Subject: Gear hobbing machine for jobbing shops

Dear colleagues,

We sell machine tools to repair works and small gear shops. We want our own vertical gear hobbing machine at a middle price, 150 a year. Ordinary fitters must be able to keep it running for decades without an electronics specialist.

It should cut spur and helical gears and worm wheels to module 6, 500 mm diameter and 250 mm face width, with helix angles to 40° of either hand. Blank and fixture weigh up to 250 kg. Tooth quality should reach ISO 1328 grade 8, and wear in the table's drive must be taken up to 0.05 mm backlash without new parts. A 60-tooth, module 4 gear with 50 mm face should be cut within 30 minutes. The machine must stop itself after the cut and return under power within a minute.

Our customers own hobs with 32 mm bore, up to 110 mm diameter and 130 mm long, which need about 20 to 160 rpm. Their blanks have 30 mm bores, and their clamps fit 18 mm T-slots with M16 bolts. Some will add a tangential-feed attachment later, so leave a drive for it.

With doors shut it must stand within 3.2 x 1.5 m and stay under 2.2 m high. It may weigh 4.5 t. The supply is 400 V, three phases, 50 Hz, 16 A.

A jammed hob must not break the gears. Moving parts within reach should be guarded, and opening the gear covers must stop the machine. Cutting oil and chips must stay off the floor and out of the bearings.

You may plan on a general machine-building works with welding, sheet-metal work, turning, milling, grinding and gear cutting. Forges, foundries, heat treaters, plastics moulders and catalogue suppliers are within reach.

Regards,
Product management

The designer's answer:

**What the cut asks for**

1. **Power and force.** A module 6 tooth space is about 127 mm². Sixty of them, at 2.3 mm feed and 2 table turns a minute, give 35 cm³/min. At an estimated 5 J/mm³ that is 2.9 kW, so I take a 4 kW motor. At 120 rpm it gives 318 Nm, or about 280 Nm at the hob after losses. On a 110 mm hob that is 280 / 0.055 = 5.1 kN.

**Where the work stands and what travels**

2. **The table stays and the hob column travels.** With a travelling table, the index worm's oil bath, the 606 mm trough and the work's upper support would all have to travel too, and the coolant return would have to follow them. Here they stay on the bed. The column slides from 40 to 480 mm between axes. With a 500 mm gear and a 110 mm hob, this leaves 480 - 250 - 55 = 175 mm for loading.

3. **An overarm ties the tops together.** At its highest the hob is 693 mm above the ways. A horizontal 5.1 kN there gives 3.5 kNm, which a free column would pass through its 580 mm saddle alone. The overarm runs from the support column through the hob column's cap, where two levers clamp it. The price is that no hoist can hang straight over the table. A C-hook for 250 kg must therefore come with the machine, so that no blank is dragged in sideways; its reach under overarm and support arm has to be worked out.

**Keeping hob and table in step**

4. **One motor and change gears.** Separate motors with electronic synchronising would save many shafts, but would need the specialist whom the customer wants to avoid. The hob turns the main shaft's speed divided by 4. A 36:48 branch, a differential, change gears and a 1:90 worm lead on to the table. The change-gear ratio is therefore 30 x starts / teeth. The fitted 36/72 x 48/48 gives exactly 60 teeth.

5. **A large index wheel.** It has 90 teeth of module 5, so its pitch diameter is 450 mm. Its errors grow by only 250/225 = 1.11 at the rim of the largest gear. The tin-bronze ring sits on an iron centre, and its throated teeth touch the nitrided worm in lines. The worm's bearings sit in sleeves bored 0.5 mm off centre. Turning them by 10° moves the worm 0.087 mm inward and takes up 0.06 mm of backlash.

6. **A differential for helical gears.** A worm turns its carrier with the feed. For spur gears this worm's train is swung out of mesh, and the worm locks the carrier.

**Bringing torque to a head that moves and tilts**

7. **The last reduction sits in the head.** Splined shafts and three mitre pairs follow the column, the slide and the swivel. The final 18:72 gears leave them a quarter of the hob's torque. With the reduction in the gearbox instead, the mitres' tooth stress would be four times as high, about 890 MPa in a jam.

8. **A jam breaks a pin.** At 15 rpm the motor could put over 2,000 Nm on the hob. A 4 mm spring pin at 26 mm radius shears at about 5.6 kN, so at 146 Nm, or 585 Nm at the hob. The module 4 mitres then see 4.2 kN at mid-face: 4,240 / (15.8 x 3.44 x 0.35) = 220 MPa, which suits case-hardened and nitrided teeth.

9. **A flywheel that slips.** It steadies the interrupted cut, but rigidly fixed it would load the pin at every start and drive on the head's last gears in a jam. Two spring stacks press it on two friction faces: 2 x 2,000 N x 0.4 x 0.0286 m = 46 Nm. In a jam this adds 4 x 46 = 184 Nm at the hob.

10. **Twelve speeds.** A 90:180 belt, a three-gear and a two-gear sliding cluster and reversible 50:25 range gears give 15 to 189 rpm.

11. **Plain hob bearings.** A one-piece bronze bush, 55 x 80 mm, carries the spindle in a split housing. The 5.1 kN gives at most 1.2 MPa, and a jam at 585 + 184 Nm 3.2 MPa. An outboard bush holds the arbor's far end. There is 148 mm between the arbor's shoulders, and the carriage's 126 mm bore clears the hob.

**Feeds and return**

12. **One feed train, two motors.** The star knob gives the slide 0.9, 1.5 or 2.3 mm per table turn, and change gears give others. For the return, a 0.75 kW motor drives the same screws. The slide then moves at 1,400 / 30 x 10 = 467 mm/min. A switch at the feed lever keeps this motor off while the feed is engaged, because the feed's worm cannot be driven backward. A 177 kg counterweight carries over half of the slide and head, estimated at 300 kg.

**How the pieces are made at 150 a year**

- Bed, columns, overarm, slide and head: GJL-300 iron, sand-cast with cores and stress-relieved. A welded bed would need many plates for its oil bath, sump and cable way; 150 castings a year repay the patterns. Cores need prints, so the sump's floor has holes closed by caps.
- Most boxes and covers: cast iron. Doors and guards that are swung or lifted off: cast aluminium. The cast cabinet is heavier than folded sheet would be.
- Bearing plate: laser-cut, then bored for all its shafts in one set-up, so that centre distances hold.
- Speed gears: hobbed, case-hardened, bores ground. Change gears: hobbed from toughened 42CrMo4.
- Index worm: nitrided, because its flanks keep their size.
- Bushes, nuts and worm wheels: CuSn12 bronze.
- Bought: motors, pumps, rolling bearings, belts, chains, seals, switchgear, lamp, oil unit and standard fasteners.

**Order of assembly**

1. Fit the table's bush and trough to the bed. Pass the 464 mm index wheel through the 530 mm front opening, then lower the table and spindle into it and fit the worm.
2. Build the hob column with its slide, vertical screw, shafts, counterweight and cap. Lower it on the ways; add gib and keepers.
3. Fit the distributor, and push the radial screw and the feed shaft in from the right.
4. Fit the feed box and push in the index shaft; fit the gearbox and push in the main shaft. Both boxes are lined up with their shafts and dowelled. Add speed gears, bearing plate, change gears, motor and belt.
5. Fit trips and controls, then bolt on the bench-built head.
6. Fit fixture, support column and arm, and slide the overarm in from the right.
7. Add cabinet, pipes and wiring. Remove the transport bar before the column travels.

**Check against the brief**

- Module 6, grade 8: to be tested on cut gears.
- 500 mm diameter: met once the setting pointer is unscrewed from the head, since it would reach into a tall blank of this size. The nearest fixed part beside the blank, the arm's stop, is 284 mm from the axis in x.
- 250 mm face: met for spur gears if the blank is packed 10 mm above the fixture, whose top lies 6 mm below the hob's lowest position. The stroke is 350 mm, and a 110 mm hob of module 6 needs 250 + 36 mm plus run-out. Gears of less than 128 mm root diameter must be packed higher, so that the hob clears the fixture's head. Only 137 mm is free over the mandrel, and for a 500 mm blank about 60 mm under the support arm, so a taller stack goes in together with mandrel and fixture.
- 40° helix: missed in part. The head swivels 45° each way, but low down it can meet table, trough or chip box. With the flywheel end down at 45°, the rim hangs 594 mm below the hob axis. Over the chip box the hob may have to stay 406 mm above the table. Steep gears must be packed up and lose face width. The chip box must move out from under the flywheel. How table and trough can then leave the full 250 mm at 40° has to be worked out.
- Small centre distances: below 60 mm, the swivel flange meets the table's rim when the hob is less than about 197 mm above the table.
- 250 kg: met; 300 kg and at most as much again for the table's own parts put 6 kN on its flat way. Between bore and oil groove alone this has 30,000 mm², so it bears 0.2 MPa, where oiled iron takes about 1 MPa.
- Backlash of 0.05 mm: adjustment provided; to be tested.
- Cutting time: 50 mm face plus 27 mm approach of a 90 mm hob, at 3 mm/min, takes 26 minutes. Surface and load are to be tested.
- Stop and return: a dog on the slide stops the main motor; the full stroke returns in 45 s. Met, but no switch ends the vertical return: the operator must release the button before the slide meets its stop. A limit switch at each end of the slide's travel must cut off the rapid motor in that direction only, so that it can still drive the slide back. The column shares this motor, and must still travel both ways while the slide stands at an end. Where the switches and their cams find room between trip bar and control box has to be worked out.
- Hobs, 30 mm bores, T-slots and speeds: met. Spacing rings and the hob's key are to come in the box, but aren't in the model yet. The arbor's rings are 44 mm across, slotted for the key, and 1, 2, 2, 5, 10, 20, 20 and 40 mm wide. With the hob they must make up 149 mm, 1 mm more than the space, or the nut would clamp only the arbor's sleeve. The mandrel's are 45 mm across, with two more of 100 mm, and make up 317 mm with the blank; a ring 120 mm across and 10 mm thick packs large blanks. The key is 8 mm wide, 138 mm long and ground to 6.5 mm height. At 7 mm it would stand 3 mm out of the arbor, and usual hob keyways are only 2.8 mm deep.
- Worm wheels: radial feed is provided; to be tested.
- Tangential drive: met, by splined shafts and a pinion on the slide.
- Floor space: met; 2.83 m long, and 1.31 m deep with the motor at the end of its belt travel. Open doors need about 0.82 m more at the gear end and 0.54 m at the cabinet.
- Height: met; 1.86 m at the cap, 1.95 m with the head fully raised and tilted.
- Mass: not shown. 4.0 t is specified without oil; 93 litres add about 0.08 t, and the missing guard and covers add more. The pieces' masses must be summed with these against 4.5 t, and the machine weighed.
- Supply: 9 + 2 + 0.6 + 0.4 A for the motors and 0.4 A for the control transformer make 12.4 A, met in running. The main motor starts directly on the line, so it draws about 6 x 9 = 54 A at first. A 16 A breaker of type B may trip from 48 A: the customers must be asked what protects their supply, and if it can't hold, a starter that limits the current must be fitted.
- Jam protection: to be tested with sheared pins.
- Guarding: missed. Belts and change gears are covered, and the gear door's switch cuts the control circuit. Hob, flywheel and front shafts are open, and the flywheel has no brake. An interlocked guard that stays locked until the flywheel stands still must enclose hob and flywheel within the 1.5 m depth. The gear door needs the same lock, because the flywheel keeps the change gears turning after the motor is cut off. Telescopic covers must enclose the front shafts, since the mitre box and the tangential drive's housing travel along them. The model below has none of the changes asked for in these notes yet, and they hold up its release.
- Oil and chips: trough, table skirt and sump are provided; sealing is to be tested. The hob's missing guard must also keep its spray off the floor. The drawer holds only about 3.7 litres, so it needs frequent emptying. The largest module 6 gear has 500 / 6 - 2 = 81 teeth. At 250 mm face it gives 127 mm² x 81 x 250 mm = 2.6 litres of solid metal, and several times that as loose chips, so a bin for one whole cut, clear of the flywheel, must replace it.
- Upkeep: relays and gears need no electronics specialist, so met in that, but many points need oil daily. Decades of running aren't shown: the life of rolling bearings, gears and worm pairs has to be worked out.
- Middle price: not costed; castings, machining and bought parts must be priced for 150 a year, and product management asked for the limit.

design.py (build123d, millimetres) builds the pieces and their assembly, and ends with product, the parts list, where each made piece names the folder of its shop programs. Its other words: bodies: what moves as one, the first standing still; joins: how the copies of a body hold; joints: a tree, each at 0 in the pose drawn; stops: copies that meet at the end of a range; loops: pins that close a linkage; couples: gears, screws, belts and cables; followers: pushed along until they touch; cables: drawn only; order: each copy with the way it comes from, and how far; show: about six seconds of the product at work; yearly: how many are made in a year; spec: the ratings, loads, sizes and flows of such a product; drives: what moves each axis; tools: tool points with their payload; harnesses: wires and cables with their ends, holds and runs, cut to length; fills: oil, gas, sand, potting or vacuum in a vessel, not drawn. Part 1 of 12:

FILE: design.py
"""Vertical gear hobbing machine, module 6: fixed table, travelling hob column, support column and overarm."""

from contextlib import contextmanager
from dataclasses import dataclass, replace
from functools import cache
from math import acos, asin, atan2, cos, degrees, dist, pi, radians, sin, sqrt, tan

from build123d import *


RIGHT, LEFT, REAR, FRONT, UP, DOWN = (Vector(v) for v in ((1, 0, 0), (-1, 0, 0), (0, 1, 0), (0, -1, 0), (0, 0, 1), (0, 0, -1)))
ADD, CUT, KEEP = Mode.ADD, Mode.SUBTRACT, Mode.INTERSECT
SIDES = (-1, 1)

# ---------------------------------------------------------------- Sizes

PLAY = 0.05  # of running fits, off the shaft
SHAFT_D, STUB_D = 30, 25
JOURNAL_D, SEAT_D, STUB_SEAT_D = SHAFT_D - PLAY, SHAFT_D + 0.015, STUB_D + 0.015  # in plain bearings; in ball bearings, m5
END_PLAY = 0.1  # that a lock nut is set to
SLIP, PRESS, SNUG = 0.02, 0.06, 0.02  # play under a hub; interference of a bush; holes for dowels and outer rings are so much under, N7
CLOSE_IN = 0.04  # a bush's bore closes by so much as it is pressed in, and is made that much larger
HUB_BORE = SHAFT_D + 0.03  # of hubs that slide on over a bearing's seat
DRAFT = 2  # of sand castings
CAST_R, BLEND_R, SWEEP_R = 3, 10, 30  # their corners: on small pieces, on large ones, and where one body flows into another
GASKET_T, GASKET_GAP = 1, 0.8  # as cut and as squeezed
FELT_T, FELT_GAP, WIPER_W, WIPER_PLATE_T, WIPER_HOLES = 5, 4.5, 15, 1.5, 60
OIL_HOLE_D, OIL_GROOVE = 5, (5, 1.5)  # the groove's width and depth
WICK_D, WICK_L, WELL_DEPTH, PLUG_D, PLUG_L = 5, 20, 50, 20, 10  # felt wicks meter the oil out of their wells; filler and drain plugs M20x1.5
TICK_D, TICK_DEPTH = 1.5, 0.15  # the graver and its cut
CAP_D, CAP_H = 55, 7  # sealing caps DIN 443
WASHER_T, CLIP_GROOVE = 3, 1.35  # washers M12 to M20; groove for DIN 6799 12
CORD, CORD_GROOVE = 2.5, 3.3  # of O-rings, and their groove's width
GIB_SCREW_L, GIB_DIMPLE, GIB_SINK = 16, 4, (16, 6)  # a second screw locks each gib screw; the counterbore's diameter and depth
SEALS = {30: (55, 7), 40: (52, 7), 70: (90, 10)}  # DIN 3760 by shaft: outside, width
SPLINE, SPLINE_PLAY = (6, 26, 30, 6), 0.2  # ISO 14: splines, root, tip, width; the play comes off the shaft's root and width
SPINDLE_SPLINE = (8, 46, 50, 9)  # ISO 14
PIN_D, HUB_D, HUB_L = 8, 46, 24  # cross-pinned hubs
SLEEVE_D, THIN_SPACER = 40, 4  # hubs of the gears that slide on a shaft; rings beside a bearing
MORSE_D, MORSE_L, MORSE_RATE = 31.267, 102.5, 0.0519  # Morse taper 4, DIN 228
DRIVE_PIN_L, DRIVE_SLOT_L, DRIVE_SLOT_DEPTH = 50, 60, 12  # cross pins in the arbor and the mandrel take the cutting torque
SLOT_W, SLOT_HEAD, SLOT_LIP, SLOT_DEPTH = 18, 30, 20, 32  # T-slot 18
DOVETAIL_HALF, DOVETAIL_H, DOVETAIL_ANGLE, DOVETAIL_GIB = 82, 24, 60, 12
DOVETAIL_IN = DOVETAIL_H / tan(radians(DOVETAIL_ANGLE))
CLAMP_TIP_D, CLAMP_TIP_Y = 10, -(DOVETAIL_HALF - DOVETAIL_IN / 2 + 8)  # where a clamp screw bears in its gib
CAP_CLAMP_L, ARM_CLAMP_L, HANDLE_WAY = 123, 67, RIGHT.rotate(Axis.Y, -15)
BEARINGS = {"6205": (25, 52, 15), "6006": (30, 55, 13), "6008": (40, 68, 15), "6014": (70, 110, 20), "7206": (30, 62, 16)}
LOCK_NUTS = {"KM8": (40, 1.5, 58, 9), "KM11": (55, 2, 75, 11), "KM20": (100, 2, 130, 18), "KM26": (130, 2, 175, 21)}

# Bed
WALL = 22
BED_LEFT, BED_RIGHT, BED_HALF, BED_TOP = -580, 1465, 220, 655
PLINTH_RIGHT, PLINTH_HALF, PLINTH_H, TRAY_Z = 1430, 410, 130, 85
WAY_LEFT, WAY_IN, WAY_OUT, WAY_UNDER, WAY_TOP = 280, 150, 240, 640, 667
CHANNEL_Z, CHANNEL_FALL, CHANNEL_DRAIN = 470, 8, (WAY_LEFT + 14, 115)  # the floor between the ways falls toward a downpipe into the sump
BED_RIBS = (590, 960)
BAY_XS, BAY_L, BAY_HALF = (300, 450, 668, 818, 968, 1118), 132, 188  # cored bays between the gussets under the ways
BULGE = (-360, 250, 178, 503)  # the index worm's housing: x from, to, z from, to
BULGE_Y, BULGE_R = -320, 90
WINDOW = (-150, 60, 252, 388)
REAR_PAD_Y = 242
WHEEL_COVER, SUMP_COVER = (-92, 275, 135, 470), (637, 915, 120, 390)
LIFT_HOLE = (-360, 585)
SUMP_LID_X, SUMP_LID_Y, PAD_Z = 540, 275, 105
SUMP_FLOOR, SUMP_ROOF, SUMP_DRAIN = 14, TRAY_Z - 16, (670, PLINTH_HALF, 26)
CORE_XS, CORE_Y = (-400, -100, 150, 450, 750, 1100), 200  # prints of the sump's core in its floor
CLEAN_OUT_XS, CLEAN_OUT_Z, CLEAN_OUT, CLEAN_OUT_RIM = (-250, 1080), 42, (-100, 100, -18, 18), 20  # windows in the plinth's back to rake the sump through
COVER_T, PANE_T, BEZEL_T = 12, 4, 6
PANE_Y = BULGE_Y - COVER_T + PANE_T
BATH_Z, BATH_DRAIN = BULGE[2] + 20, (-270, BED_HALF, BULGE[2] + 28)  # floor of the index worm's oil bath and its plug
BATH_LEFT, BATH_FILLER = -300, (-272, 165, BED_TOP)  # it is filled to 300 over the floor, a third up the window
CABLE_HALF = 85  # of the cable way through the ribs and under the bath
ANCHOR_XS, ANCHOR_Y, ANCHOR_TOP = (-528, 1305), 355, 122

# Table
TABLE_D, TABLE_SKIRT, TABLE_TOP, SLOT_START = 420, 770, 850, 55
TABLE_UNDER, TABLE_BORE, TABLE_CAP_Z = 778, 75, 822  # a skirt round the way and a cap in the bore keep the cutting oil out of the bearings
TROUGH_R, TROUGH_FLAT, TROUGH_Z, TROUGH_RIM = 303, 275, 690, 760
NECK_R = 200
BUSH_TOP, BUSH_L, BUSH_D, CONE_TOP, CONE_LOW = 740, 190, 184, 160, 140  # tapered table bearing
BUSH_FLANGE, NECK_BORE, NECK_GROOVE_R = 10, 256, 164
RIM_SEAT_D, RIM_BOLT_R, INDEX_WHEEL_W, WHEEL_KEY = 390, 178, 46, (28, 6.4)
WHEEL_SEAT_D, WHEEL_UNDER, WHEEL_HUB_L, WHEEL_THREAD, TABLE_BOLT_R = 110, 300, 85, 39, 104
FIXTURE_H, FIXTURE_FOOT, FIXTURE_BOLT_R, DRAW_SEAT = 154, 30, 95, 22
MANDREL_Z, MANDREL_NUT_Z, MANDREL_TOP, PILOT_D = TABLE_TOP + FIXTURE_H, 1320, 1450, 22
ARBOR_PITCH = 1.5  # of the M24 nuts on mandrel and arbor: their core of 22.4 passes over the pilot

# Worm pairs: module, worm's pitch diameter, wheel's teeth
INDEX_PAIR, FEED_PAIR, SWIVEL_PAIR, TANGENT_PAIR = (5, 80, 90), (3, 60, 30), (2, 34, 180), (2, 44, 36)
INDEX_CENTRES, FEED_CENTRES, SWIVEL_CENTRES, TANGENT_CENTRES = ((m * z + d) / 2 for m, d, z in (INDEX_PAIR, FEED_PAIR, SWIVEL_PAIR, TANGENT_PAIR))
INDEX_Y, INDEX_Z, INDEX_SPAN = -INDEX_CENTRES, 324, 124
INDEX_PIN_X, COUPLING_X, COUPLING_PIN, V_RING_W = 100, 350, 30, 6
FEED_WHEEL_W, SMALL_WHEEL_W, CARRIER_WHEEL_W = 24, 20, 21.8
WORM_LENGTHS = {INDEX_PAIR: 150, FEED_PAIR: 50, SWIVEL_PAIR: 50, TANGENT_PAIR: 40}
WORM_ROOT, WHEEL_CREST = 1.17, 1.4  # in modules; beside its throat the index wheel stands so far over its pitch circle
WORM_BACKLASH = {INDEX_PAIR: 0.02, FEED_PAIR: 0.18, SWIVEL_PAIR: 0.12, TANGENT_PAIR: 0.12}  # off the worm's thread, and as much off the wheel's teeth
SPUR_BACKLASH = 0.15
ECCENTRIC_D, ECCENTRIC_FLANGE, ECCENTRIC_L, THROW = 76, 10, 40, 0.5  # turned by 10 degrees, the sleeves take up 0.06 of wear
PRELOAD_D, PRELOAD_PITCH, PRELOAD_W, SLEEVE_SEAT_L = 60, 1.5, 12, 19  # two threaded rings in each sleeve: one preloads the bearings, the other locks it
WORM_BOSS_END, SEAL_CARRIER_D, SEAL_CARRIER_L = BULGE[1] + 39, 80, 16

# Mitre gears: module, back face and hub end from the apex
MITRE_TEETH = 20
LARGE, SMALL = (4, 48, 72), (3, 37, 57)
PLANET_BORE = 16.1
MITRE_PIN, MITRE_TOE = 10, 0.72  # from the hub's end; the teeth's inner end as a share of the cone
SLEEVE_L, SLEEVE_THREAD = 30, 20

# Support column and overarm
SUPPORT_FACE, SUPPORT_WAY, SUPPORT_FOOT_Z, SUPPORT_SEAM, SUPPORT_WAY_Z, SUPPORT_R = -330, -302, 695, 1490, 965, 58
SUPPORT_ROWS = ((SUPPORT_FOOT_Z, -576, 122), (1090, -570, 119), (SUPPORT_SEAM, -533, 110))  # z, back, half width
OVERARM_Z, OVERARM_TOP, OVERARM_END, OVERARM_HALF = 1734, 1828, 1132, 96
RISER_ROWS = (SUPPORT_ROWS[-1], (1610, -518, 105), (OVERARM_Z, -500, OVERARM_HALF))
ARM_Z, ARM_TOP, ARM_HALF, ARM_FACE, ARM_CLAMP_Z = 1485, 1704, 120, -275, 1596
EYE_Z, EYE_TOP, EYE_D = 1590, 1675, 88
ROPE_PIN, ROPE_R, ROPE_SHEAVE_W, ROPE_PIN_D, ROPE_D = (-370, 108, 1635), 63, 14, 16, 3
ROPE_ANCHOR, ARM_WEIGHT_AT, ARM_WEIGHT_H, ARM_ROD_Y = (SUPPORT_WAY, 0, ARM_Z + 15), (ROPE_PIN[0] - ROPE_R, 0, 810), 230, 50

# Hob column
COLUMN_FRONT, COLUMN_HALF, COLUMN_TOP, FLOOR_Z = 505, 188, 1655, 700
COLUMN_ROWS = ((FLOOR_Z, 1035), (1180, 997), (COLUMN_TOP, 926))  # z, back
COLUMN_RIBS = (1010, 1250, 1540)
GUIDE_X, GUIDE_BACK, GUIDE_IN, GUIDE_NECK, GUIDE_OUT, GUIDE_Z = 433, 455, 62, 128, 156, 780
SADDLE_RIGHT, SADDLE_HALF, SADDLE_TOP, KEEPER_END, KEEPER_T, GIB_T = 1035, 282, 706, 985, 26, 8
SCREW_BOSS_Z, WORM_LUG, LUG_BUSH_D = 651, 52, 50
BACK_SEAT = Location((981, 0, 1225), (0, -7, 0))  # middle of the back cover's seat
CAP_LEFT, CAP_HALF, CAP_SEAM, CAP_TOP = 384, 176, 1813, 1860
CLAMP_XS, CLAMP_Z = (509, 826), OVERARM_Z - DOVETAIL_H / 2
ARM_GIB_L = 170  # one lies under each clamp of the support arm and the overarm
SHEAVE_XS, SHEAVE_Z, SHEAVE_R, CHAIN_Y = (447, 727), 1775, 38, 117
SHEAVE_BUSH_D, SHEAVE_BUSH_L, CHAIN_PIN_L = 26, 19.6, 12.9
CHAIN_X, WEIGHT_X = SHEAVE_XS[0] - SHEAVE_R, SHEAVE_XS[1] + SHEAVE_R
WEIGHT_Z, WEIGHT_H, WEIGHT_SEAT, WEIGHT_ROD, ROD_TAP = 930, 440, 6, (70, 70), 25
HAND_X, HAND_Z, HAND_BOSS_Y, HANDWHEEL_Y, HANDWHEEL_D = 694, 768, -355, -410, 250
HANDLE_R, HANDWHEEL_DISH = HANDWHEEL_D / 2 - 14, 66
CONTROL_BOX, CONTROL_Y = (606, 875, 1077, 1348), -268
PANEL_X, PANEL_Z, BUTTON_PITCH, METER_Z = 780, 1173, 50, 1293
BUTTONS = [(PANEL_X + i * BUTTON_PITCH, PANEL_Z + k * BUTTON_PITCH) for k in (1, 0, -1) for i in (-1, 0, 1) if (i, k) != (0, 1)]

# Shafts along the bed, and up the column
MAIN_Z = 555
FEED_Y, FEED_Z = FEED_CENTRES, 615
RADIAL_Y, RADIAL_Z, RADIAL_PITCH = -85, FEED_Z - FEED_CENTRES, 6  # Tr30x6
UPRIGHT_X, SCREW_X, VERTICAL_PITCH = 520, 615, 10  # Tr36x10 LH
NUT_X, NUT_L, NUT_FLANGE, NUT_HOLES = 470, 50, 12, (33, 19)
TANGENT_X, TANGENT_Y, TANGENT_Z, TANGENT_TOP, MITRE_PAD_END = 518, -334, 611, 715, 603
TANGENT_WHEEL_Y, TANGENT_WHEEL_Z = TANGENT_Y + TANGENT_CENTRES, 1180
TANGENT_OILER = (463, TANGENT_WHEEL_Y - 35, TANGENT_WHEEL_Z)
MITRE_BOX_XS, MITRE_OILERS = (466, 592), [(TANGENT_X, TANGENT_Y - 43, 655), (TANGENT_X + 30, TANGENT_Y - 43, TANGENT_Z)]
TANGENT_PINION = (2, 26)  # module, teeth; it drives a tangential head when one is fitted
TANGENT_SEAT_D = 18.03  # 18 r6, under the tangent pinion
SHAFT_LEFT, TAIL_END = WAY_LEFT - BEARINGS["6205"][2], WAY_LEFT + 4  # their left ends run in ball bearings with two rubber seals
TAIL_D, TAIL_BUSH_X = 20, WAY_LEFT - 16  # the slow screw's end runs in a bush
# The column's floor is an oil well. Its wicks feed the mitres, the feed worm and its bush, the radial screw and the bush of its mitre
WELL_DAM_Y, WELL_TOP, WELL_FILLER = -116, FLOOR_Z + 22, (SADDLE_RIGHT, 0, 760)
WELL_WICKS = [(UPRIGHT_X + 37, -25), (SCREW_X, FEED_Y - 23), (SCREW_X + WORM_LUG + SLEEVE_L / 2, FEED_Y), (NUT_X + NUT_L + 15, RADIAL_Y), (HAND_X + SMALL[1] + SLEEVE_L / 2, RADIAL_Y)]
APRON, APRON_T = (-52, 146, CHANNEL_Z + 12, 689), 2

# Hob slide and head. The head's own y runs along the hob, from the swivel axis
HOB_X, HOB_Z, TILT = 195, 1265, 26
RADIAL_RANGE = (40 - HOB_X, 480 - HOB_X)
VERTICAL_RANGE = (TABLE_TOP + 160 - HOB_Z, TABLE_TOP + 510 - HOB_Z)
SWIVEL_LIMIT, SHIFT_RANGE = 45, (-35, 40)
T_BOLT_NECK = 17.7  # DIN 787 for T-slot 18
HEAD = Location((0, 0, HOB_Z), (TILT, 0, 0))
SLIDE_FACE, SLIDE_HALF, SLIDE_Z, SLIDE_TOP, SLIDE_KEEPER_T = 385, 203, 1060, 1515, 20
SWIVEL_X, SWIVEL_R, FLANGE_X, SPIGOT_D = 372, 197, 345, 170
SCALE_PIN = (SWIVEL_X - 5, 0, 15 - SWIVEL_R)  # a dowel keeps the swivel scale at its zero
SWIVEL_BOLT_R, SWIVEL_BOLTS, SWIVEL_WORM_X, SWIVEL_STOP_R = 135, (137, 95, 223, 265), 399, 102
SLIDE_OILER_Y, SLIDE_OILER_Z = 136, 1496
VERNIER_TICKS, VERNIER_ZS = [SWIVEL_R * radians(k * 5 / 6) for k in range(-6, 7)], (HOB_Z + SWIVEL_R - 1, HOB_Z + SWIVEL_R + 10)  # it reads to 10 minutes
WHEEL_ROOM = (160, 184)  # radii of the swivel wheel's room
BRACKET_TOP, BRACKET_UNDER = HOB_Z - 51, HOB_Z - 85
# A lug behind the slide holds a wick well over the mitres, and an oiler whose pipe drips into the vertical nut's cup
SLIDE_WELL, NUT_OILER, OIL_LUG_END, NUT_PIPE_Z, NUT_PIPE_L, NUT_CUP = (477, -24, SLIDE_TOP), (476, 20, SLIDE_TOP), 492, SLIDE_TOP - 45, 123, 3
TOP_STOP_Z = BRACKET_TOP + NUT_FLANGE - NUT_CUP + VERTICAL_RANGE[1]
HEAD_FACE, HEAD_HALF, HEAD_END, SPINE_END, TONGUE_X, TONGUE_HALF = 215, 122, -172, -185, 250, 102
CARRIAGE_END, HEAD_KEEPER_END, HEAD_KEEPER_T = 285, 240, 17
KEEPER_RELIEF, KEEPER_HEEL = 0.5, HEAD_HALF - 4
HEAD_NECK_R, NECK_OILER_X, NECK_OILER_WAY = 112, 315, REAR.rotate(Axis.X, 116)
CASE_Y, CASE_SEAM, CASE_END, CASE_R = 380, 462, 520, 128
HEAD_MODULE, PINION_TEETH, BULL_TEETH, BULL_Y, BULL_W = 3, 18, 72, 415, 40
PINION_X = HOB_X + HEAD_MODULE * (PINION_TEETH + BULL_TEETH) / 2
# The centre shaft runs in two angular-contact bearings, back to back; the spacer behind the head's mitre is ground to preload them. Their outer faces
CENTRE_XS = (PINION_X + LARGE[2] + THIN_SPACER, UPRIGHT_X - LARGE[2])
PINION_TURN = 90 + TILT - 360 / MITRE_TEETH  # its mitre rolls on the slide's as the head tilts
FLYWHEEL_D, FLYWHEEL_Y, FLYWHEEL_W, FLYWHEEL_HOLES = 385, 575, 75, 40
# Two stacks of disc springs, 1 kN each, clamp the flywheel to its hub between friction discs. It slips at 46 N m, so a start loads the shear pin with about 60,
FRICTION_D, FRICTION_T, HUB_FLANGE_T, PRESSURE_RING_T, FLYWHEEL_PAD = 68, 3, 8, 12, FLYWHEEL_W - 22
HUB_FLANGE_Z = FLYWHEEL_PAD - FRICTION_T - HUB_FLANGE_T
PRESSURE_RING_Z = HUB_FLANGE_Z - FRICTION_T - PRESSURE_RING_T
DISC_SPRING, DISC_COUNT, STACK_L = (16, 8.2, 0.9), 25, 24.7  # DIN 2093 A16: outside, bore, thickness; in series, 31.25 long when free
NUT_PIN_Y = FLYWHEEL_Y + FLYWHEEL_W + 23.5  # a pin locks the flywheel's nut
NOSE_Y, MAIN_BEARING, OUTBOARD, SPINDLE_END = 107, (135, 215), (-120, -55), 505
ARBOR_D, ARBOR_NUT_Y = 32, -158
BUSH_COLLAR, THRUST_T, BUSH_OIL_Y, SOCKET_L = 8, 4, MAIN_BEARING[1] - 18, 105
SPINDLE_SPLINES, UPRIGHT_SPLINES, TANGENT_SPLINES, RUN_OUT = (320, SPINDLE_END), (MAIN_Z + 34, 1400), (852, 1304), 14
SHIFT_NUT_D, SHIFT_NUT_NECK, SPINDLE_BUSH_D = 30, 26, 70
SHIFT_X, SHIFT_PITCH, LUG = 323, 4, (-150, -120)  # Tr20x4
COOLANT_Y, COOLANT_Z, POST_X = 10, 150, 238
TRIP_BAR, STRAP_ZS = (557, 575, -269, -240), (1078, 1407)
STRAP_W, STRAP_T, STRAP_BEND = 30, 6, 15
STRAP_WAY = [(x, y, 0) for xs, y in (((390, 470), -SLIDE_HALF - STRAP_T / 2), ((545, TRIP_BAR[1]), TRIP_BAR[3] + STRAP_T / 2)) for x in xs]
DOG_SLOT, DOG_Y = (6, 11, 6, 11), TRIP_BAR[2] + 12  # T-slot 6: throat, head, lip, depth
SLIDE_SWITCH = (CONTROL_BOX[0], -249, 1202)
PANEL_GLAND, PANEL_CLIP, BUNDLE_D = (635, -COLUMN_HALF, 1130), (645, -145, FLOOR_Z), 9.8
PLUNGER_D, PLUNGER_STROKE, PRESSED = 12, 4, 3  # of the limit switches

# Gearbox; places of its shafts as (y, z)
BOX_SEAM, BOX_END, BOX_FRONT, BOX_REAR, BOX_Z, BOX_TOP, BOX_WALL = 1830, 1905, -185, 355, 165, 750, 15
HOOD_FRONT, HOOD_SEAM = -540, -480
HOOD_MOUTH, HINGE_POST = (1495, 1865, 200, 705), (BOX_END - 20, BOX_END, HOOD_SEAM - 30, HOOD_SEAM, BOX_Z, 700)  # behind the hood's cover
INNER_X, PLATE_X, PLATE_T, CHANGE_X, BELT_X, DIFFERENTIAL_X = 1495, 1730, 20, 1772, 1800, 1634
SPACER_X, PLATE_FACE, JOINT_X = PLATE_X + BEARINGS["6006"][2], PLATE_X + PLATE_T, PLATE_X - GASKET_GAP
PLATE_RIM = [(BOX_FRONT, 206, 12), (340, 206, 12), (340, 650, 12), (250, 650, 12), (250, 724, 12), (90, 724, 12), (90, 650, 12), (BOX_FRONT, 650, 12)]
PLATE_EAR = [(BOX_FRONT, 450, 20), (-400, 450, 40), (-400, 350, 40), (-300, 240, 30), (BOX_FRONT, 240, 12)]
BOX_MOUTH = [(-139, 240, 20), (312, 240, 20), (312, 610, 20), (232, 610, 10), (232, 699, 12), (114, 699, 12), (114, 610, 10), (-162, 610, 25), (-162, 520, 20), (-139, 497, 20)]
MODULE, GEAR_W, FEED_MODULE = 2.5, 25, 2
# Six speeds by the selectors, and twelve from 15 to 189 rpm with the range gears changed over; as set, 120 rpm. Teeth of the fixed gears, and of each pair
FIRST_STAGE, SECOND_STAGE, FEED_STAGE, PAIR_TEETH = (33, 24, 29), (64, 48), (58, 36, 48), 96
NARROW_W, SHIFT, CLUSTER_D = 18, 34, 45  # a sliding gear's width, step and bore
SPEED_HUB_D, SPEED_HUB_L, LONG_KEY = 50, NARROW_W + SHIFT, 45  # a fixed gear's hub reaches to the next gear
# The range gears lie behind the change gears, so either fits the main shaft. There it drives through a pin that shears at 150 N m, or 590 at the hob
RANGE_GEARS, RANGE_MODULE, RANGE_W, SHEAR_PIN_D, SHEAR_PIN_R, SHEAR_HUB_D = (50, 25), 3, 21, 4, 26, 64
RANGE_X, RANGE_HUB_L, SHEAR_SEAT_L = CHANGE_X - RANGE_W, LONG_KEY + 2, 12
SHEAR_X = RANGE_X + RANGE_HUB_L
LAY_END = SHEAR_X - 0.5
# Change gears for 60 teeth and a feed of 0.9 mm a table turn (1.5 and 2.3 by the star)
INDEX_GEARS, FEED_GEARS, HELIX_GEARS = (36, 72, 48, 48), (72, 48, 72, 48), (48, 48, 72, 36)
BRANCH, TAKE_OFF, TANGENT_TRAIN, CROSS_GEARS = (36, 48), 29, (48, 58, 48), (64, 48)
QUADRANT_T, QUADRANT_CLAMP, PIVOT_D, STUD_D, OUT_OF_MESH = 15, (62, -110), 60, 18, 6  # for spur gears the helix quadrant stands swung out of mesh
REVERSER_TEETH, REVERSER_ANGLE = 36, -57  # an idler in a quadrant's second slot reverses its train: for the other hand of helix or hob, or for climb feed
QUADRANT_ARMS, STUD_HEAD_DEPTH = ((168, 0), (120, REVERSER_ANGLE)), 8  # each arm's reach and angle
MOTOR_AT, MOTOR_X, MAIN_PULLEYS = (572, 340), 1770, (90, 180)
MOTOR_RECESS = 180.12  # 180 E8, for the spigot of an IEC 112 B5 flange
# The motor's plate slides on the bracket, 20 in to fit the belt and 30 out to take it up; two jack screws push on its ears
MOTOR_PLATE_T, MOTOR_WEB_T, MOTOR_TRAVEL, MOTOR_SLOT_W, MOTOR_CORNER = 15, 14, (-20, 30), 16, 80
MOTOR_EAR_Y, MOTOR_EAR_Z, JACK_Z, JACK_LUG = MOTOR_AT[0] - 60, 168, 155, (468, 488)
MOTOR_WEB_X = MOTOR_X + MOTOR_PLATE_T
GUARD_SEAT_X = MOTOR_WEB_X + MOTOR_WEB_T
BELT_GUARD_X = GUARD_SEAT_X + 67
SHELF_Z, TANK = 560, (1510, 1800, 372, 545)
DISTRIBUTOR_LEFT, DISTRIBUTOR_HALF, DISTRIBUTOR_TOP, CROSS_X = 1290, 148, 652, 1405
LID_X, LID_T, LID_BOSS, END_COVER_X, END_COVER_T = 1338, 12, 84, 1452, 12
RAPID_CLIP_Z = DISTRIBUTOR_TOP - 3 - END_PLAY
DISTRIBUTOR_ROOM, FEED_SEAT_X, THRUST_SEATS, THRUST_W, CROSS_BUSH_YS = 134, 1302, (1293, 1308), 11, (-130.1, 128)
CROSS_BEARING_Y, CROSS_RELIEF_D = BED_HALF - BEARINGS["6006"][2], 58  # a sealed bearing in the bed's wall takes the belt's pull; its way in under the way
FEED_SHAFT_END, MITRE_BORE, RADIAL_THREAD = CROSS_X - 24.2, 20, (TAIL_END, 1100)  # the thread runs out at the tail, where it enters its nut
SCREW_O_RINGS = {"O-ring 26": (26, sum(THRUST_SEATS) / 2), "O-ring": (21, END_COVER_X)}  # bore and place: they hold the distributor's oil at both journals of the radial screw
RAPID_X, RAPID_Z, RAPID_Y, RAPID_BELT_Y, RAPID_PULLEY = 1065, 395, 305, 268, 80
RAPID_SHAFT_D, PULLEY_KEY = 19, (RAPID_BELT_Y + 9, RAPID_BELT_Y + 25)
GUARD_Y, GUARD_WALL, GUARD_LID_X, GUARD_LID_T = RAPID_Y + 7, 5, 1150, 2  # the belt is put on and tried with the guard's lid off
SHELF = ((1480, 1826), (BOX_REAR, 690), (SHELF_Z - 58, SHELF_Z), 5, 6)  # x, y and z from and to; thickness, inner radius
RAPID_BRACKET = ((RAPID_X - 95, RAPID_X + 95), (BED_HALF, 490), (RAPID_Z - 175, RAPID_Z - 80), 12, 20)
CROSS_GEAR_Y, POCKET_Z, WALL_BUSH_D, WALL_BUSH_L, STUB_BUSH_D, STUB_BUSH_L = RAPID_BELT_Y - NARROW_W, 653, 38, 20, 32, 36
FEED_BOX, FEED_BOX_Y, FEED_PAD_X, HUMP_X, KNOB_X = (1103, BED_RIGHT - 1, 192, 548), -478, 1098, 1415, 1370
CLUTCH_HOUSING_X, KNOB_H, TOOL_TRAY_X, TOOL_TRAY_RIM = 1340, 50, 1148, 12
FEED_ROOM, GEAR_CAP_D, GEAR_CAP_FLOOR, END_TAP = (1120, 1444, 216, 514), 104, 1453, 32
MAIN_SPLINE_END, FEED_SPLINE_END, TANGENT_SPLINE_END, CLUSTER_SPLINE_END = 920, 1010, 920, 1270
STAR_AT, STAR_TURN = (-400, 472), 15
STAR_SWING, STAR_STOP_R, STAR_DETENT_R, STAR_SCREW = 150, 34, 25, 22
DRUM_D, DRUM_ROOT, DRUM_GROOVE, DRUM_L, SLIDER_PIN = 40, 32, 8, 116, 20
DRUM_LEAD = SHIFT * 360 / STAR_SWING
# Dog clutches, forks and detents
CLUTCH_D, CLUTCH_HALF, DOG_H, DOG_BORE, DOG_ANGLE, DOG_PLAY = 52, 10, 7, 38, 54, 0.5
WHEEL_DOGS, WHEEL_HUB, MITRE_DOGS, KNOB_THROW, ECCENTRIC_STEM, KNOB_GROOVES = 14, 23, 41, 4.25, 25, (37, 45.5)
FORK_T, FORK_L, GROOVE_W, SPINDLE_D, SPINDLE_GRIP, LEVER_PIN_D = 8, 246, 8.2, 16, 24, 5
CRANK_T, CLUTCH_CRANK_R, SELECTOR_CRANK_R, CRANK_PIN_ANGLE, LINK_T, FORK_PIN = 12, 27, 40, -60, 5, 14
BELL_AT, BELL_ZS, RAIL_START, PIVOT_BLOCK_H, FEED_CRANK_Z = (1795, 170), (689, 714), 1506, 54, 662
BELL_BOSS = (BELL_ZS[1] - BELL_ZS[0] - LINK_T) / 2 - END_PLAY  # the two bell cranks lie boss to boss
ROCKER_AT, ROCKER_Z, ROCKER_PINS, ROCKER_LUG = (1358, -5), 573, ((-20, 80), (7, -80)), 29
RAPID_CRANK_Z = ROCKER_Z + FORK_T + 1
DIMPLE_D, NOSE_D, DETENT_GAP, DETENT_L, DETENT_STROKE = 3, 4, 0.3, 16, 1.5
TRIP_Y, TRIP_Z, TRIP_D, TRIP_TRAVEL = -265, 540, 22, 12
TRIP_END, TRIP_PIN_X, TRIP_HANDLE_D, TRIP_HANDLE_BEND, DOG_CREST = 272, 281, 14, 35, 30
TRIP_HANDLE_WAY = [(TRIP_END + 18, TRIP_Y, TRIP_Z), (232, TRIP_Y, TRIP_Z), (170, TRIP_Y - 160, TRIP_Z - 52)]
TRIP_PIN_WAY = (Vector(TRIP_HANDLE_WAY[2]) - Vector(TRIP_HANDLE_WAY[1])).cross(RIGHT).normalized()
DOG_HALF, DOG_TOP, DEPTH_COLLAR_X, DEPTH_COLLAR_TURN = 14, 36, 794, -40
STRIKER_D, STRIKER_BODY, KEEPER_Y = 10, 16, 265
TRIP_PUSH, TRIP_PRESSED = 10, 2  # a striker has pushed the rod so far when the column meets its stop; both switches are open after 6.3
LIFT_BAR_X, LIFT_BAR_W, LIFT_BAR_T, TOE_Y, TOE_TRAVEL = 1178, 78, 38, 254, 13
SELECTOR_AT, RAPID_LEVER_AT, FEED_LEVER_AT = (1735, -108), (1436, 100), (1582, 12)
SELECTOR_ANGLES, RAPID_LEVER_ANGLE, FEED_LEVER_ANGLE = (-30, -80), 95, 170
LEVER_SWING, LEVER_STOP_R, SELECTOR_SWING = 25, 14, 45
LEVER_HUBS = {"Upper selector": (52, 44, 26, 17), "Lower selector": (56, 40, 24, 2), "Feed lever": (40, 38, 22, 13), "Rapid lever": (40, 50, 32, 13)}  # diameter, height, the stalk's height, crown
FLANGE_H = 14
SELECTOR_ZS, SELECTOR_CRANK_ZS = (BOX_TOP + FLANGE_H + LEVER_HUBS["Lower selector"][1], BOX_TOP + FLANGE_H), [z + LINK_T - CRANK_T for z in BELL_ZS]
FEED_SETTINGS, RAPID_SETTINGS = (0, LEVER_SWING), (-2 * LEVER_SWING, -LEVER_SWING, 0)  # feed out and in; radial, by hand, vertical
FEED_CRANK_TURN, FEED_PIN_ANGLE = 180 - LEVER_SWING / 2, -120
TRIP_DETENT_X = 1115
FILTER_AT, SIGHT_AT, DIALS = (1727, 280), (1682, -297), ((1535, -107), (1535, 80))

# Cabinet, chips and coolant
CABINET_LEFT, CABINET_HALF, CABINET_Z, CABINET_TOP, THIN_WALL = -865, 325, 70, 1040, 8
CABINET_MOUTH, DOOR_SEAL_W, DOOR_SEAL_T, DOOR_SEAL_GAP = (-257, 257, CABINET_Z + 50, CABINET_TOP - 70), 10, 3, 2.5
SWITCH_X, SWITCH_ZS = -735, (735, 625)
LAMP_AT = (-645, -215, CABINET_TOP)
CABINET_HINGE, DOOR_HINGE = (CABINET_LEFT - 10, -293), (BOX_END + 10, HOOD_SEAM)
CABINET_OPENS, DOOR_OPENS = 120, -110
CABINET_KNUCKLES, DOOR_KNUCKLES = (260, 720), (190, 640)
DOOR_LATCH, CABINET_LATCH = (BOX_END, 250, 230), (CABINET_LEFT - THIN_WALL, 224, 560)
LATCH_GRIP = 2 * THIN_WALL
LAMP_NECK, LAMP_WAY = Vector(35, -63, 260), DOWN.rotate(Axis.X, -40)
CHIP_BOX, CHIP_Y = (-170, 212, 515, 662), 418
JUNCTION_BOX, JUNCTION_Y = (565, 730, 450, 595), BED_HALF + 38
PUMP_AT, STANDPIPE_AT, DRAIN_AT = (775, 318), (860, 300), (185, 365)
DRAIN_D, DRAIN_WALL, DRAIN_BEND, DRAIN_WAY = 25, 2.5, 50, [(*DRAIN_AT, CHIP_BOX[2] + 10), (*DRAIN_AT, 450), (270, 300, 405), (270, 300, TRAY_Z + 4)]
DRAWER_SIDES = (REAR_PAD_Y + 23, CHIP_Y - 19)
STANDPIPE_Z, STANDPIPE_L = PAD_Z + 74, 990
GLAND_Y, GLAND_ZS, TERMINAL_X = BED_HALF + 19, (479, 502, 525, 548, 574), 688
COLUMN_SOCKET, LAMP_SOCKET = (SADDLE_RIGHT, 125, 800), (BED_LEFT, -280, 200)
OIL_PORT_Y, OIL_PORT_ZS = 320, (480, 440, 205)  # pressure, relief and suction
OIL_X, OIL_RAIL_Z, OIL_RAIL_D, OIL_DRAIN_Z, FILTER_PORTS = SIGHT_AT[0], 718, 12, 635, (260, 300)
OIL_RAIL_YS = (BOX_FRONT - 30, FILTER_PORTS[0] - 5)
OIL_JETS = ((-125, 60), (-65, 10), (110, 20), (180, 22))  # y, and the angle from plumb
BOX_DRAIN, FEED_DRAIN, LID_FILLER = (BED_RIGHT, 270, 187), (1284, -440, FEED_BOX[2]), (1375, -90, DISTRIBUTOR_TOP + LID_T)
FEED_FILLER = (1380, -430, FEED_BOX[3])
DISTRIBUTOR_PLUGS = [(DISTRIBUTOR_LEFT, -35, 490), (DISTRIBUTOR_LEFT, 110, 596)]  # drain and oil level: mitres and worm dip 9 deep
GEAR_SWITCH, SWITCH_CLIP, SWITCH_GROOVE_Z, CORD_D = (BOX_END - THIN_WALL - 15, -150, 189), (1718, BOX_FRONT, 228), 280, 5.5
FEED_SWITCH, FEED_CLIPS = (1627, BOX_FRONT + BOX_WALL, FEED_CRANK_Z + CRANK_T / 2), [(1495, BOX_FRONT, 480), (1555, BOX_FRONT, 680)]  # closed while the feed lever is out
TAIL_WAY = REAR.rotate(Axis.X, 30)

# Switchgear. Each rail lies under the duct of its number
MOUNTING_X, ROW_YS = BED_LEFT - 33, (-180, 220)
DUCT_ZS, RAIL_ZS = (890, 720, 550, 380), (805, 635, 465, 310)
DUCT_W, DUCT_H, DUCT_WALL, DUCT_SLOT, DUCT_PITCH = 40, 60, 1.5, 12, 25
RAIL_W, RAIL_H, RAIL_T = 35, 7.5, 1  # top-hat rail, EN 60715
WIRE_X, UPRIGHT_DUCT_Y = MOUNTING_X - DUCT_H / 2, ROW_YS[0] - DUCT_W / 2
UPRIGHT_DUCT_ZS, DUCT_SCREW_YS, DUCT_SCREW_ZS, DUCT_LID_L = (280, 910), (-140, 180), (320, 850), 200
DOOR_SWITCH, MAINS_GLAND = (CABINET_LEFT + 15, 200, 945), (WIRE_X - 20, 175, CABINET_Z)
FUSE_HOLDER, OVERLOAD_RELAY = (54, 80, 60, 3), (45, 70, 75, 4)
RAIL_UNITS = {  # width, height, depth, terminals a side
    "Main fuses": FUSE_HOLDER, "Motor fuses": FUSE_HOLDER, "Control fuses": FUSE_HOLDER, "Transformer": (96, 84, 105, 2), "Contactor": (45, 77, 86, 6),
    "Current transformer": (44, 66, 50, 2), "Main overload": OVERLOAD_RELAY, "Pump overload": OVERLOAD_RELAY, "Rapid overload": OVERLOAD_RELAY,
    "Short terminals": (75, 46, 42, 12), "Field terminals": (175, 46, 42, 28),
}
SWITCHGEAR = {  # piece, rail, y
    "F1": ("Main fuses", 0, -125), "F2": ("Motor fuses", 0, -50), "F3": ("Control fuses", 0, 25), "T1": ("Transformer", 0, 125),
    "K1": ("Contactor", 1, -125), "K2": ("Contactor", 1, -50), "K3": ("Contactor", 1, 50), "K4": ("Contactor", 1, 125),
    "T2": ("Current transformer", 2, -125), "B1": ("Main overload", 2, -75), "B2": ("Pump overload", 2, 0), "B3": ("Pump overload", 2, 50), "B4": ("Rapid overload", 2, 125),
    "X2": ("Short terminals", 3, -125), "X1": ("Field terminals", 3, 0), "X0": ("Short terminals", 3, 175),
}


def polar(r, angle, about=(0, 0)):
    return (about[0] + r * cos(radians(angle)), about[1] + r * sin(radians(angle)))


def heading(a, b):
    return degrees(atan2(b[1] - a[1], b[0] - a[0]))


def centres(teeth, module=MODULE):
    return module * sum(teeth) / 2


def meshed(a, turn, a_teeth, b, b_teeth):
    """How far the gear at b is turned to mesh with the one at a."""
    line, pitch = heading(a, b), 360 / b_teeth
    return (line + 180 + (line - turn) * a_teeth / b_teeth) % pitch - pitch / 2


def between(a, ra, b, rb):
    """The point that lies ra from a and rb from b, left of the line from a to b."""
    return polar(ra, heading(a, b) + degrees(acos((ra**2 + dist(a, b) ** 2 - rb**2) / (2 * ra * dist(a, b)))), a)


MAIN_AT, INDEX_AT, FEED_AT, RADIAL_AT = (0, MAIN_Z), (INDEX_Y, INDEX_Z), (FEED_Y, FEED_Z), (RADIAL_Y, RADIAL_Z)
LAY_AT = polar(centres(RANGE_GEARS, RANGE_MODULE), -35, MAIN_AT)
LAY_TURN, INPUT_TURN = -30, 30  # their keys point at the spline shaft
INPUT_AT, SPLINE_AT = (polar(centres([PAIR_TEETH]), angle, LAY_AT) for angle in (-90, LAY_TURN))
DIFFERENTIAL_AT = polar(centres(BRANCH), -128, MAIN_AT)
STUD_AT = between(DIFFERENTIAL_AT, centres(INDEX_GEARS[:2]), INDEX_AT, centres(INDEX_GEARS[2:]))
CARRIER_WHEEL_X, CARRIER_WORM_Z = DIFFERENTIAL_X - 79, DIFFERENTIAL_AT[1] - FEED_CENTRES
TRUNNION_D, TRUNNION_XS, WEB_X = 40.015, (CARRIER_WHEEL_X - 14, PLATE_X - 20), INNER_X + GEAR_W + 2  # the carrier runs in a web of the box and a flange on the plate
STUB_X = INNER_X - BEARINGS["6006"][2]  # where the shafts end in the gearbox's inner wall
RAIL_ATS = [(y, SPLINE_AT[1] + sqrt(FORK_L**2 - (y - SPLINE_AT[0]) ** 2)) for y in (BELL_AT[1] - SHIFT, BELL_AT[1] + SHIFT)]
FIRST_XS, FEED_XS = ([wall + THIN_SPACER + k * (NARROW_W + SHIFT) for k in range(3)] for wall in (INNER_X, FEED_ROOM[0]))
SECOND_XS = [1641 + k * (NARROW_W + SHIFT) for k in range(2)]
FORK_GROOVES = {2: 44, 3: 64}  # from a sleeve's end, by the gears that it carries
FIRST_FORK_X, SECOND_FORK_X, FEED_FORK_X = (xs[0] + SHIFT + FORK_GROOVES[len(xs)] for xs in (FIRST_XS, SECOND_XS, FEED_XS))

# The feed goes from the index shaft through the feed box and the change gears to the worm of the transfer shaft, and on to the cross shaft
TANGENT_AT, CONE_AT = (TANGENT_Y, TANGENT_Z), polar(centres((TAKE_OFF, FEED_STAGE[0]), FEED_MODULE), 192, INDEX_AT)
CLUSTER_AT = polar(centres([PAIR_TEETH], FEED_MODULE), 90, CONE_AT)
IDLER_AT = between(TANGENT_AT, centres(TANGENT_TRAIN[1:], FEED_MODULE), CLUSTER_AT, centres(TANGENT_TRAIN[:2], FEED_MODULE))
TRANSFER_X, TRANSFER_Z = polar(centres(CROSS_GEARS), 8, (CROSS_X, FEED_Z))
WORM_AT = (-125, TRANSFER_Z - FEED_CENTRES)
FEED_STUD_AT = between(CLUSTER_AT, centres(FEED_GEARS[:2]), WORM_AT, centres(FEED_GEARS[2:]))
HELIX_AT = (CARRIER_WHEEL_X, CARRIER_WORM_Z)
REVERSER_R = centres((HELIX_GEARS[3], REVERSER_TEETH))
HELIX_REACH = polar(REVERSER_R, REVERSER_ANGLE)[0] + sqrt(centres((HELIX_GEARS[2], REVERSER_TEETH)) ** 2 - polar(REVERSER_R, REVERSER_ANGLE)[1] ** 2)
HELIX_ANGLE = heading(HELIX_AT, between((TRANSFER_X, TRANSFER_Z), centres(HELIX_GEARS[:2]), HELIX_AT, HELIX_REACH)) - OUT_OF_MESH
TRAIN_X, TANGENT_DOGS_X = FEED_ROOM[1] - NARROW_W, KNOB_X + KNOB_THROW + CLUTCH_HALF + DOG_H + DOG_PLAY
FEED_THROW = CLUTCH_CRANK_R * sin(radians(LEVER_SWING / 2))
RAPID_CRANK = heading(RAPID_LEVER_AT, ROCKER_AT) + LEVER_SWING
ROCKER_TURN = heading(ROCKER_AT, polar(CLUTCH_CRANK_R, RAPID_CRANK, RAPID_LEVER_AT)) - heading(ROCKER_AT, RAPID_LEVER_AT)

COLLAR_FLAT = (10, 2, RAPID_BELT_Y - GEAR_W - 14, RAPID_BELT_Y - GEAR_W - 2)  # for the set collar's screw on the cross shaft: width, depth, from, to
KEYS = {  # DIN 6885 8 x 7, by shaft: start and length
    "Main shaft": [(INNER_X + 1, 22), (SHEAR_X + 1, 22)], "Branch shaft": [(INNER_X + 1, 22)], "Output shaft": [(CHANGE_X + 1, 22)],
    "Index shaft": [(CHANGE_X + GEAR_W + 1, 22)], "Feed worm shaft": [(CHANGE_X + GEAR_W + 1, 22)], "Cone shaft": [(x + 1, 16) for x in FEED_XS],
    "Input shaft": [*((x + 3, LONG_KEY) for x in FIRST_XS), (BELT_X + 1, 22)], "Lay shaft": [*((x - SHIFT + 4, LONG_KEY) for x in SECOND_XS), (RANGE_X, LONG_KEY)],
    "Cluster shaft": [(TRAIN_X + 1, 16), (CHANGE_X + 1, 22)], "Carrier shaft": [(CHANGE_X - PLATE_FACE + 1, 22)], "Gear stub": [(CHANGE_X - PLATE_FACE + GEAR_W + 1, 22)],
    "Feed shaft": [(1324, 32)], "Radial screw": [(1352, 32)], "Tangent shaft": [(1357, 32)], "Transfer shaft": [(-60, 32), (CROSS_GEAR_Y + 0.5, 16)], "Cross shaft": [(RAPID_BELT_Y - GEAR_W + 1, 22)],
    "Stud bush": [(5, 16), (GEAR_W + 4, 16)], "Triple sleeve": [(k * NARROW_W + 1, 16) for k in range(3)], "Double sleeve": [(2, 32)], "Pinion shaft": [(FLYWHEEL_Y + 24, 32)],
}

# How the gears stand in mesh
BRANCH_TURN = meshed(MAIN_AT, 90, BRANCH[0], DIFFERENTIAL_AT, BRANCH[1])
RANGE_TURN = meshed(LAY_AT, LAY_TURN, RANGE_GEARS[0], MAIN_AT, RANGE_GEARS[1])

STUD_TURN = meshed(DIFFERENTIAL_AT, -BRANCH_TURN, INDEX_GEARS[0], STUD_AT, INDEX_GEARS[1])
INDEX_TURN = 180 + meshed(STUD_AT, STUD_TURN, INDEX_GEARS[2], INDEX_AT, INDEX_GEARS[3])
FEED_STUD_TURN = meshed(CLUSTER_AT, -90, FEED_GEARS[0], FEED_STUD_AT, FEED_GEARS[1])
WORM_TURN = 90 + meshed(FEED_STUD_AT, FEED_STUD_TURN, FEED_GEARS[2], WORM_AT, FEED_GEARS[3])
TAKE_OFF_TURN = meshed(CONE_AT, 90, FEED_STAGE[0], INDEX_AT, TAKE_OFF) + 13 * 360 / TAKE_OFF


# ---------------------------------------------------------------- Screw patterns

SOCKET, HEX, PAN, SET = "Cap screw", "Hex bolt", "Pan screw", "Set screw"
STANDARDS = {SOCKET: "ISO4762", HEX: "ISO4017", PAN: "ISO7045", SET: "ISO4026"}
CLEARANCE = {3: 3.4, 4: 4.5, 5: 5.5, 6: 6.6, 8: 9, 10: 11, 12: 13.5, 16: 17.5}
HEAD_D = {3: 5.6, 4: 8, 5: 8.5, 6: 10, 8: 13, 10: 16, 12: 18, 16: 24}
KEY_AF = {5: 4, 6: 5, 8: 6, 10: 8, 12: 10, 16: 14}
HEXAGONS = {8: (13, 5.3, 6.8), 10: (16, 6.4, 8.4), 12: (18, 7.5, 10.8), 16: (24, 10, 14.8), 20: (30, 12.5, 18), 24: (36, 15, 21.5)}  # across flats, head, nut


@dataclass
class Screws:
    """Like screws: the seats of their heads, the way the heads face, what they pass through, and how deep they are sunk."""

    kind: str
    d: int
    length: int
    seats: list
    way: Vector
    grip: float
    sink: float = 0

    @property
    def name(self):
        return f"{self.kind} M{self.d}x{self.length}"


def grid(xs, ys, zs):
    xs, ys, zs = (v if isinstance(v, (tuple, list, range)) else (v,) for v in (xs, ys, zs))
    return [(x, y, z) for x in xs for y in ys for z in zs]


def both(v, about=0):
    return (about - v, about + v)


def inset(frame, by):
    return (frame[0] + by, frame[1] - by, frame[2] + by, frame[3] - by)


def corners(frame, by, y):
    return grid(inset(frame, by)[:2], y, inset(frame, by)[2:])


def circle(r, n, start=0, about=(0, 0)):
    return [polar(r, start + 360 * k / n, about) for k in range(n)]


TROUGH_SCREWS = Screws(SOCKET, 8, 25, [(x, y, TROUGH_Z + 12) for x, y in circle(226, 4, 45)], UP, 12, 14)
TABLE_SCREWS = Screws(SOCKET, 12, 30, [(x, y, TABLE_UNDER - 12) for x, y in circle(TABLE_BOLT_R, 4, 45)], DOWN, 12)
RIM_SCREWS = Screws(SOCKET, 10, 25, [(x, y, INDEX_Z + 12) for x, y in circle(RIM_BOLT_R, 6)], UP, 12, 11)
MANDREL_SCREW = Screws(SOCKET, 16, 50, [(0, 0, TABLE_TOP + DRAW_SEAT)], DOWN, 26, 34)
WORM_COVER_SCREWS = Screws(SOCKET, 6, 16, grid((-245, -55, 135), BULGE_Y - 5, (188, 493)) + grid((-350, 240), BULGE_Y - 5, INDEX_Z), FRONT, 5, 10)
WINDOW_SCREWS = Screws(PAN, 4, 12, corners(WINDOW, -12, BULGE_Y - 18), FRONT, 6)
WHEEL_COVER_SCREWS = Screws(SOCKET, 6, 16, corners(WHEEL_COVER, 22, REAR_PAD_Y + 5), REAR, 5, 8)
SUMP_COVER_SCREWS = Screws(SOCKET, 6, 16, corners(SUMP_COVER, 22, BED_HALF + 5), REAR, 5, 8)
SUMP_LID_SCREWS = Screws(SOCKET, 6, 16, grid(both(38, SUMP_LID_X), both(SUMP_LID_Y), PAD_Z + 6), UP, 6, 8)
CLEAN_OUT_SCREWS = Screws(SOCKET, 6, 16, [p for x in CLEAN_OUT_XS for p in grid((x - 105, x, x + 105), PLINTH_HALF + 6, both(28, CLEAN_OUT_Z))], REAR, 6)
QUADRANT_HOLES = [(*polar(18, turn + 90, polar(reach - 35, turn)), 0) for reach, turn in QUADRANT_ARMS]  # it is held by them to be milled
TRANSFER_KEYWAY = (0, SHAFT_D / 2 + 6.5, -4, 4, 3.2)
TABLE_WELLS = [(x, y, TABLE_TOP) for x, y in circle(NECK_GROOVE_R, 2, 45)]
SUPPORT_SCREWS = Screws(SOCKET, 12, 30, grid((-535, -365), both(137), BED_TOP + 13), UP, 13, 35)
SUPPORT_DOWELS = grid((-455, -422), both(137), BED_TOP - 15)
DOWEL_DEPTH = 12
BED_DOWELS = {  # each box is lined up with its shafts and then dowelled
    "Gearbox": ([(BED_RIGHT - DOWEL_DEPTH, y, z) for y, z in ((-150, 400), (185, 330))], RIGHT),
    "Feed box": ([(x, DOWEL_DEPTH - BED_HALF, z) for x, z in ((1205, 168), (1335, 580))], FRONT),
    "Distributor": (grid(1412, (-20, 115), CHANNEL_Z - DOWEL_DEPTH), UP),
}
RISER_SCREWS = Screws(HEX, 12, 45, grid((-455, -375), both(45), SUPPORT_SEAM + 25), UP, 25)
OVERARM_SCREWS = Screws(SOCKET, 12, 30, grid((-435, -355), both(72), OVERARM_Z + 13), UP, 13, 82)
ARM_STOP_SCREW = Screws(SOCKET, 8, 25, [(SUPPORT_WAY + 10, -58, SUPPORT_WAY_Z + 22)], RIGHT, 10, 9)
SUPPORT_WAY_SCREWS = Screws(SOCKET, 10, 25, grid(SUPPORT_FACE + 7, both(24), (1030, 1240, 1450, 1660)), RIGHT, 7, 11)
SADDLE_SCREWS = Screws(HEX, 12, 45, grid((480, 640, 800, 960), both(KEEPER_Y), WAY_UNDER - KEEPER_T), DOWN, KEEPER_T)
SADDLE_GIB_SCREWS = Screws(SET, 10, GIB_SCREW_L, grid((560, 720, 880), WAY_OUT + GIB_T - GIB_DIMPLE + GIB_SCREW_L, 653), REAR, 0)
SADDLE_PLUGS = Screws(HEX, 12, 30, [(824, -235, 716), (560, 235, 716)], UP, 0)
SADDLE_STOP = Screws(HEX, 12, 45, [(SADDLE_RIGHT + 27, -WAY_OUT - 21, WAY_UNDER + 16)], RIGHT, 27)  # gauge rods are set against its head
SLIDE_SCREWS = Screws(SOCKET, 10, 25, grid(GUIDE_BACK + 9, both(189), [(SLIDE_Z + SLIDE_TOP) / 2 + 97.5 * k for k in range(-2, 3)]), RIGHT, 9, 11)
SLIDE_GIB_SCREWS = Screws(SET, 10, GIB_SCREW_L, grid(444, -GUIDE_OUT - GIB_T + GIB_DIMPLE - GIB_SCREW_L, (1160, 1372)), FRONT, 0)
CAP_SCREWS = Screws(SOCKET, 12, 30, grid((575, 865), both(157), COLUMN_TOP + 13), UP, 13, 192)
BACK_SCREWS = Screws(SOCKET, 6, 16, grid(5, both(112), (-330, 0, 330)), RIGHT, 5, 10)
RADIAL_NUT_SCREWS = Screws(SOCKET, 10, 25, grid(NUT_X - NUT_FLANGE, both(NUT_HOLES[1], RADIAL_Y), both(NUT_HOLES[0], RADIAL_Z)), LEFT, NUT_FLANGE)
VERTICAL_NUT_SCREWS = Screws(SOCKET, 10, 25, grid(both(NUT_HOLES[1], SCREW_X), both(NUT_HOLES[0]), BRACKET_TOP + NUT_FLANGE), UP, NUT_FLANGE)
APRON_SCREWS = Screws(SOCKET, 6, 16, grid(GUIDE_BACK - APRON_T, (-30, 110), WAY_TOP + 12), LEFT, APRON_T)
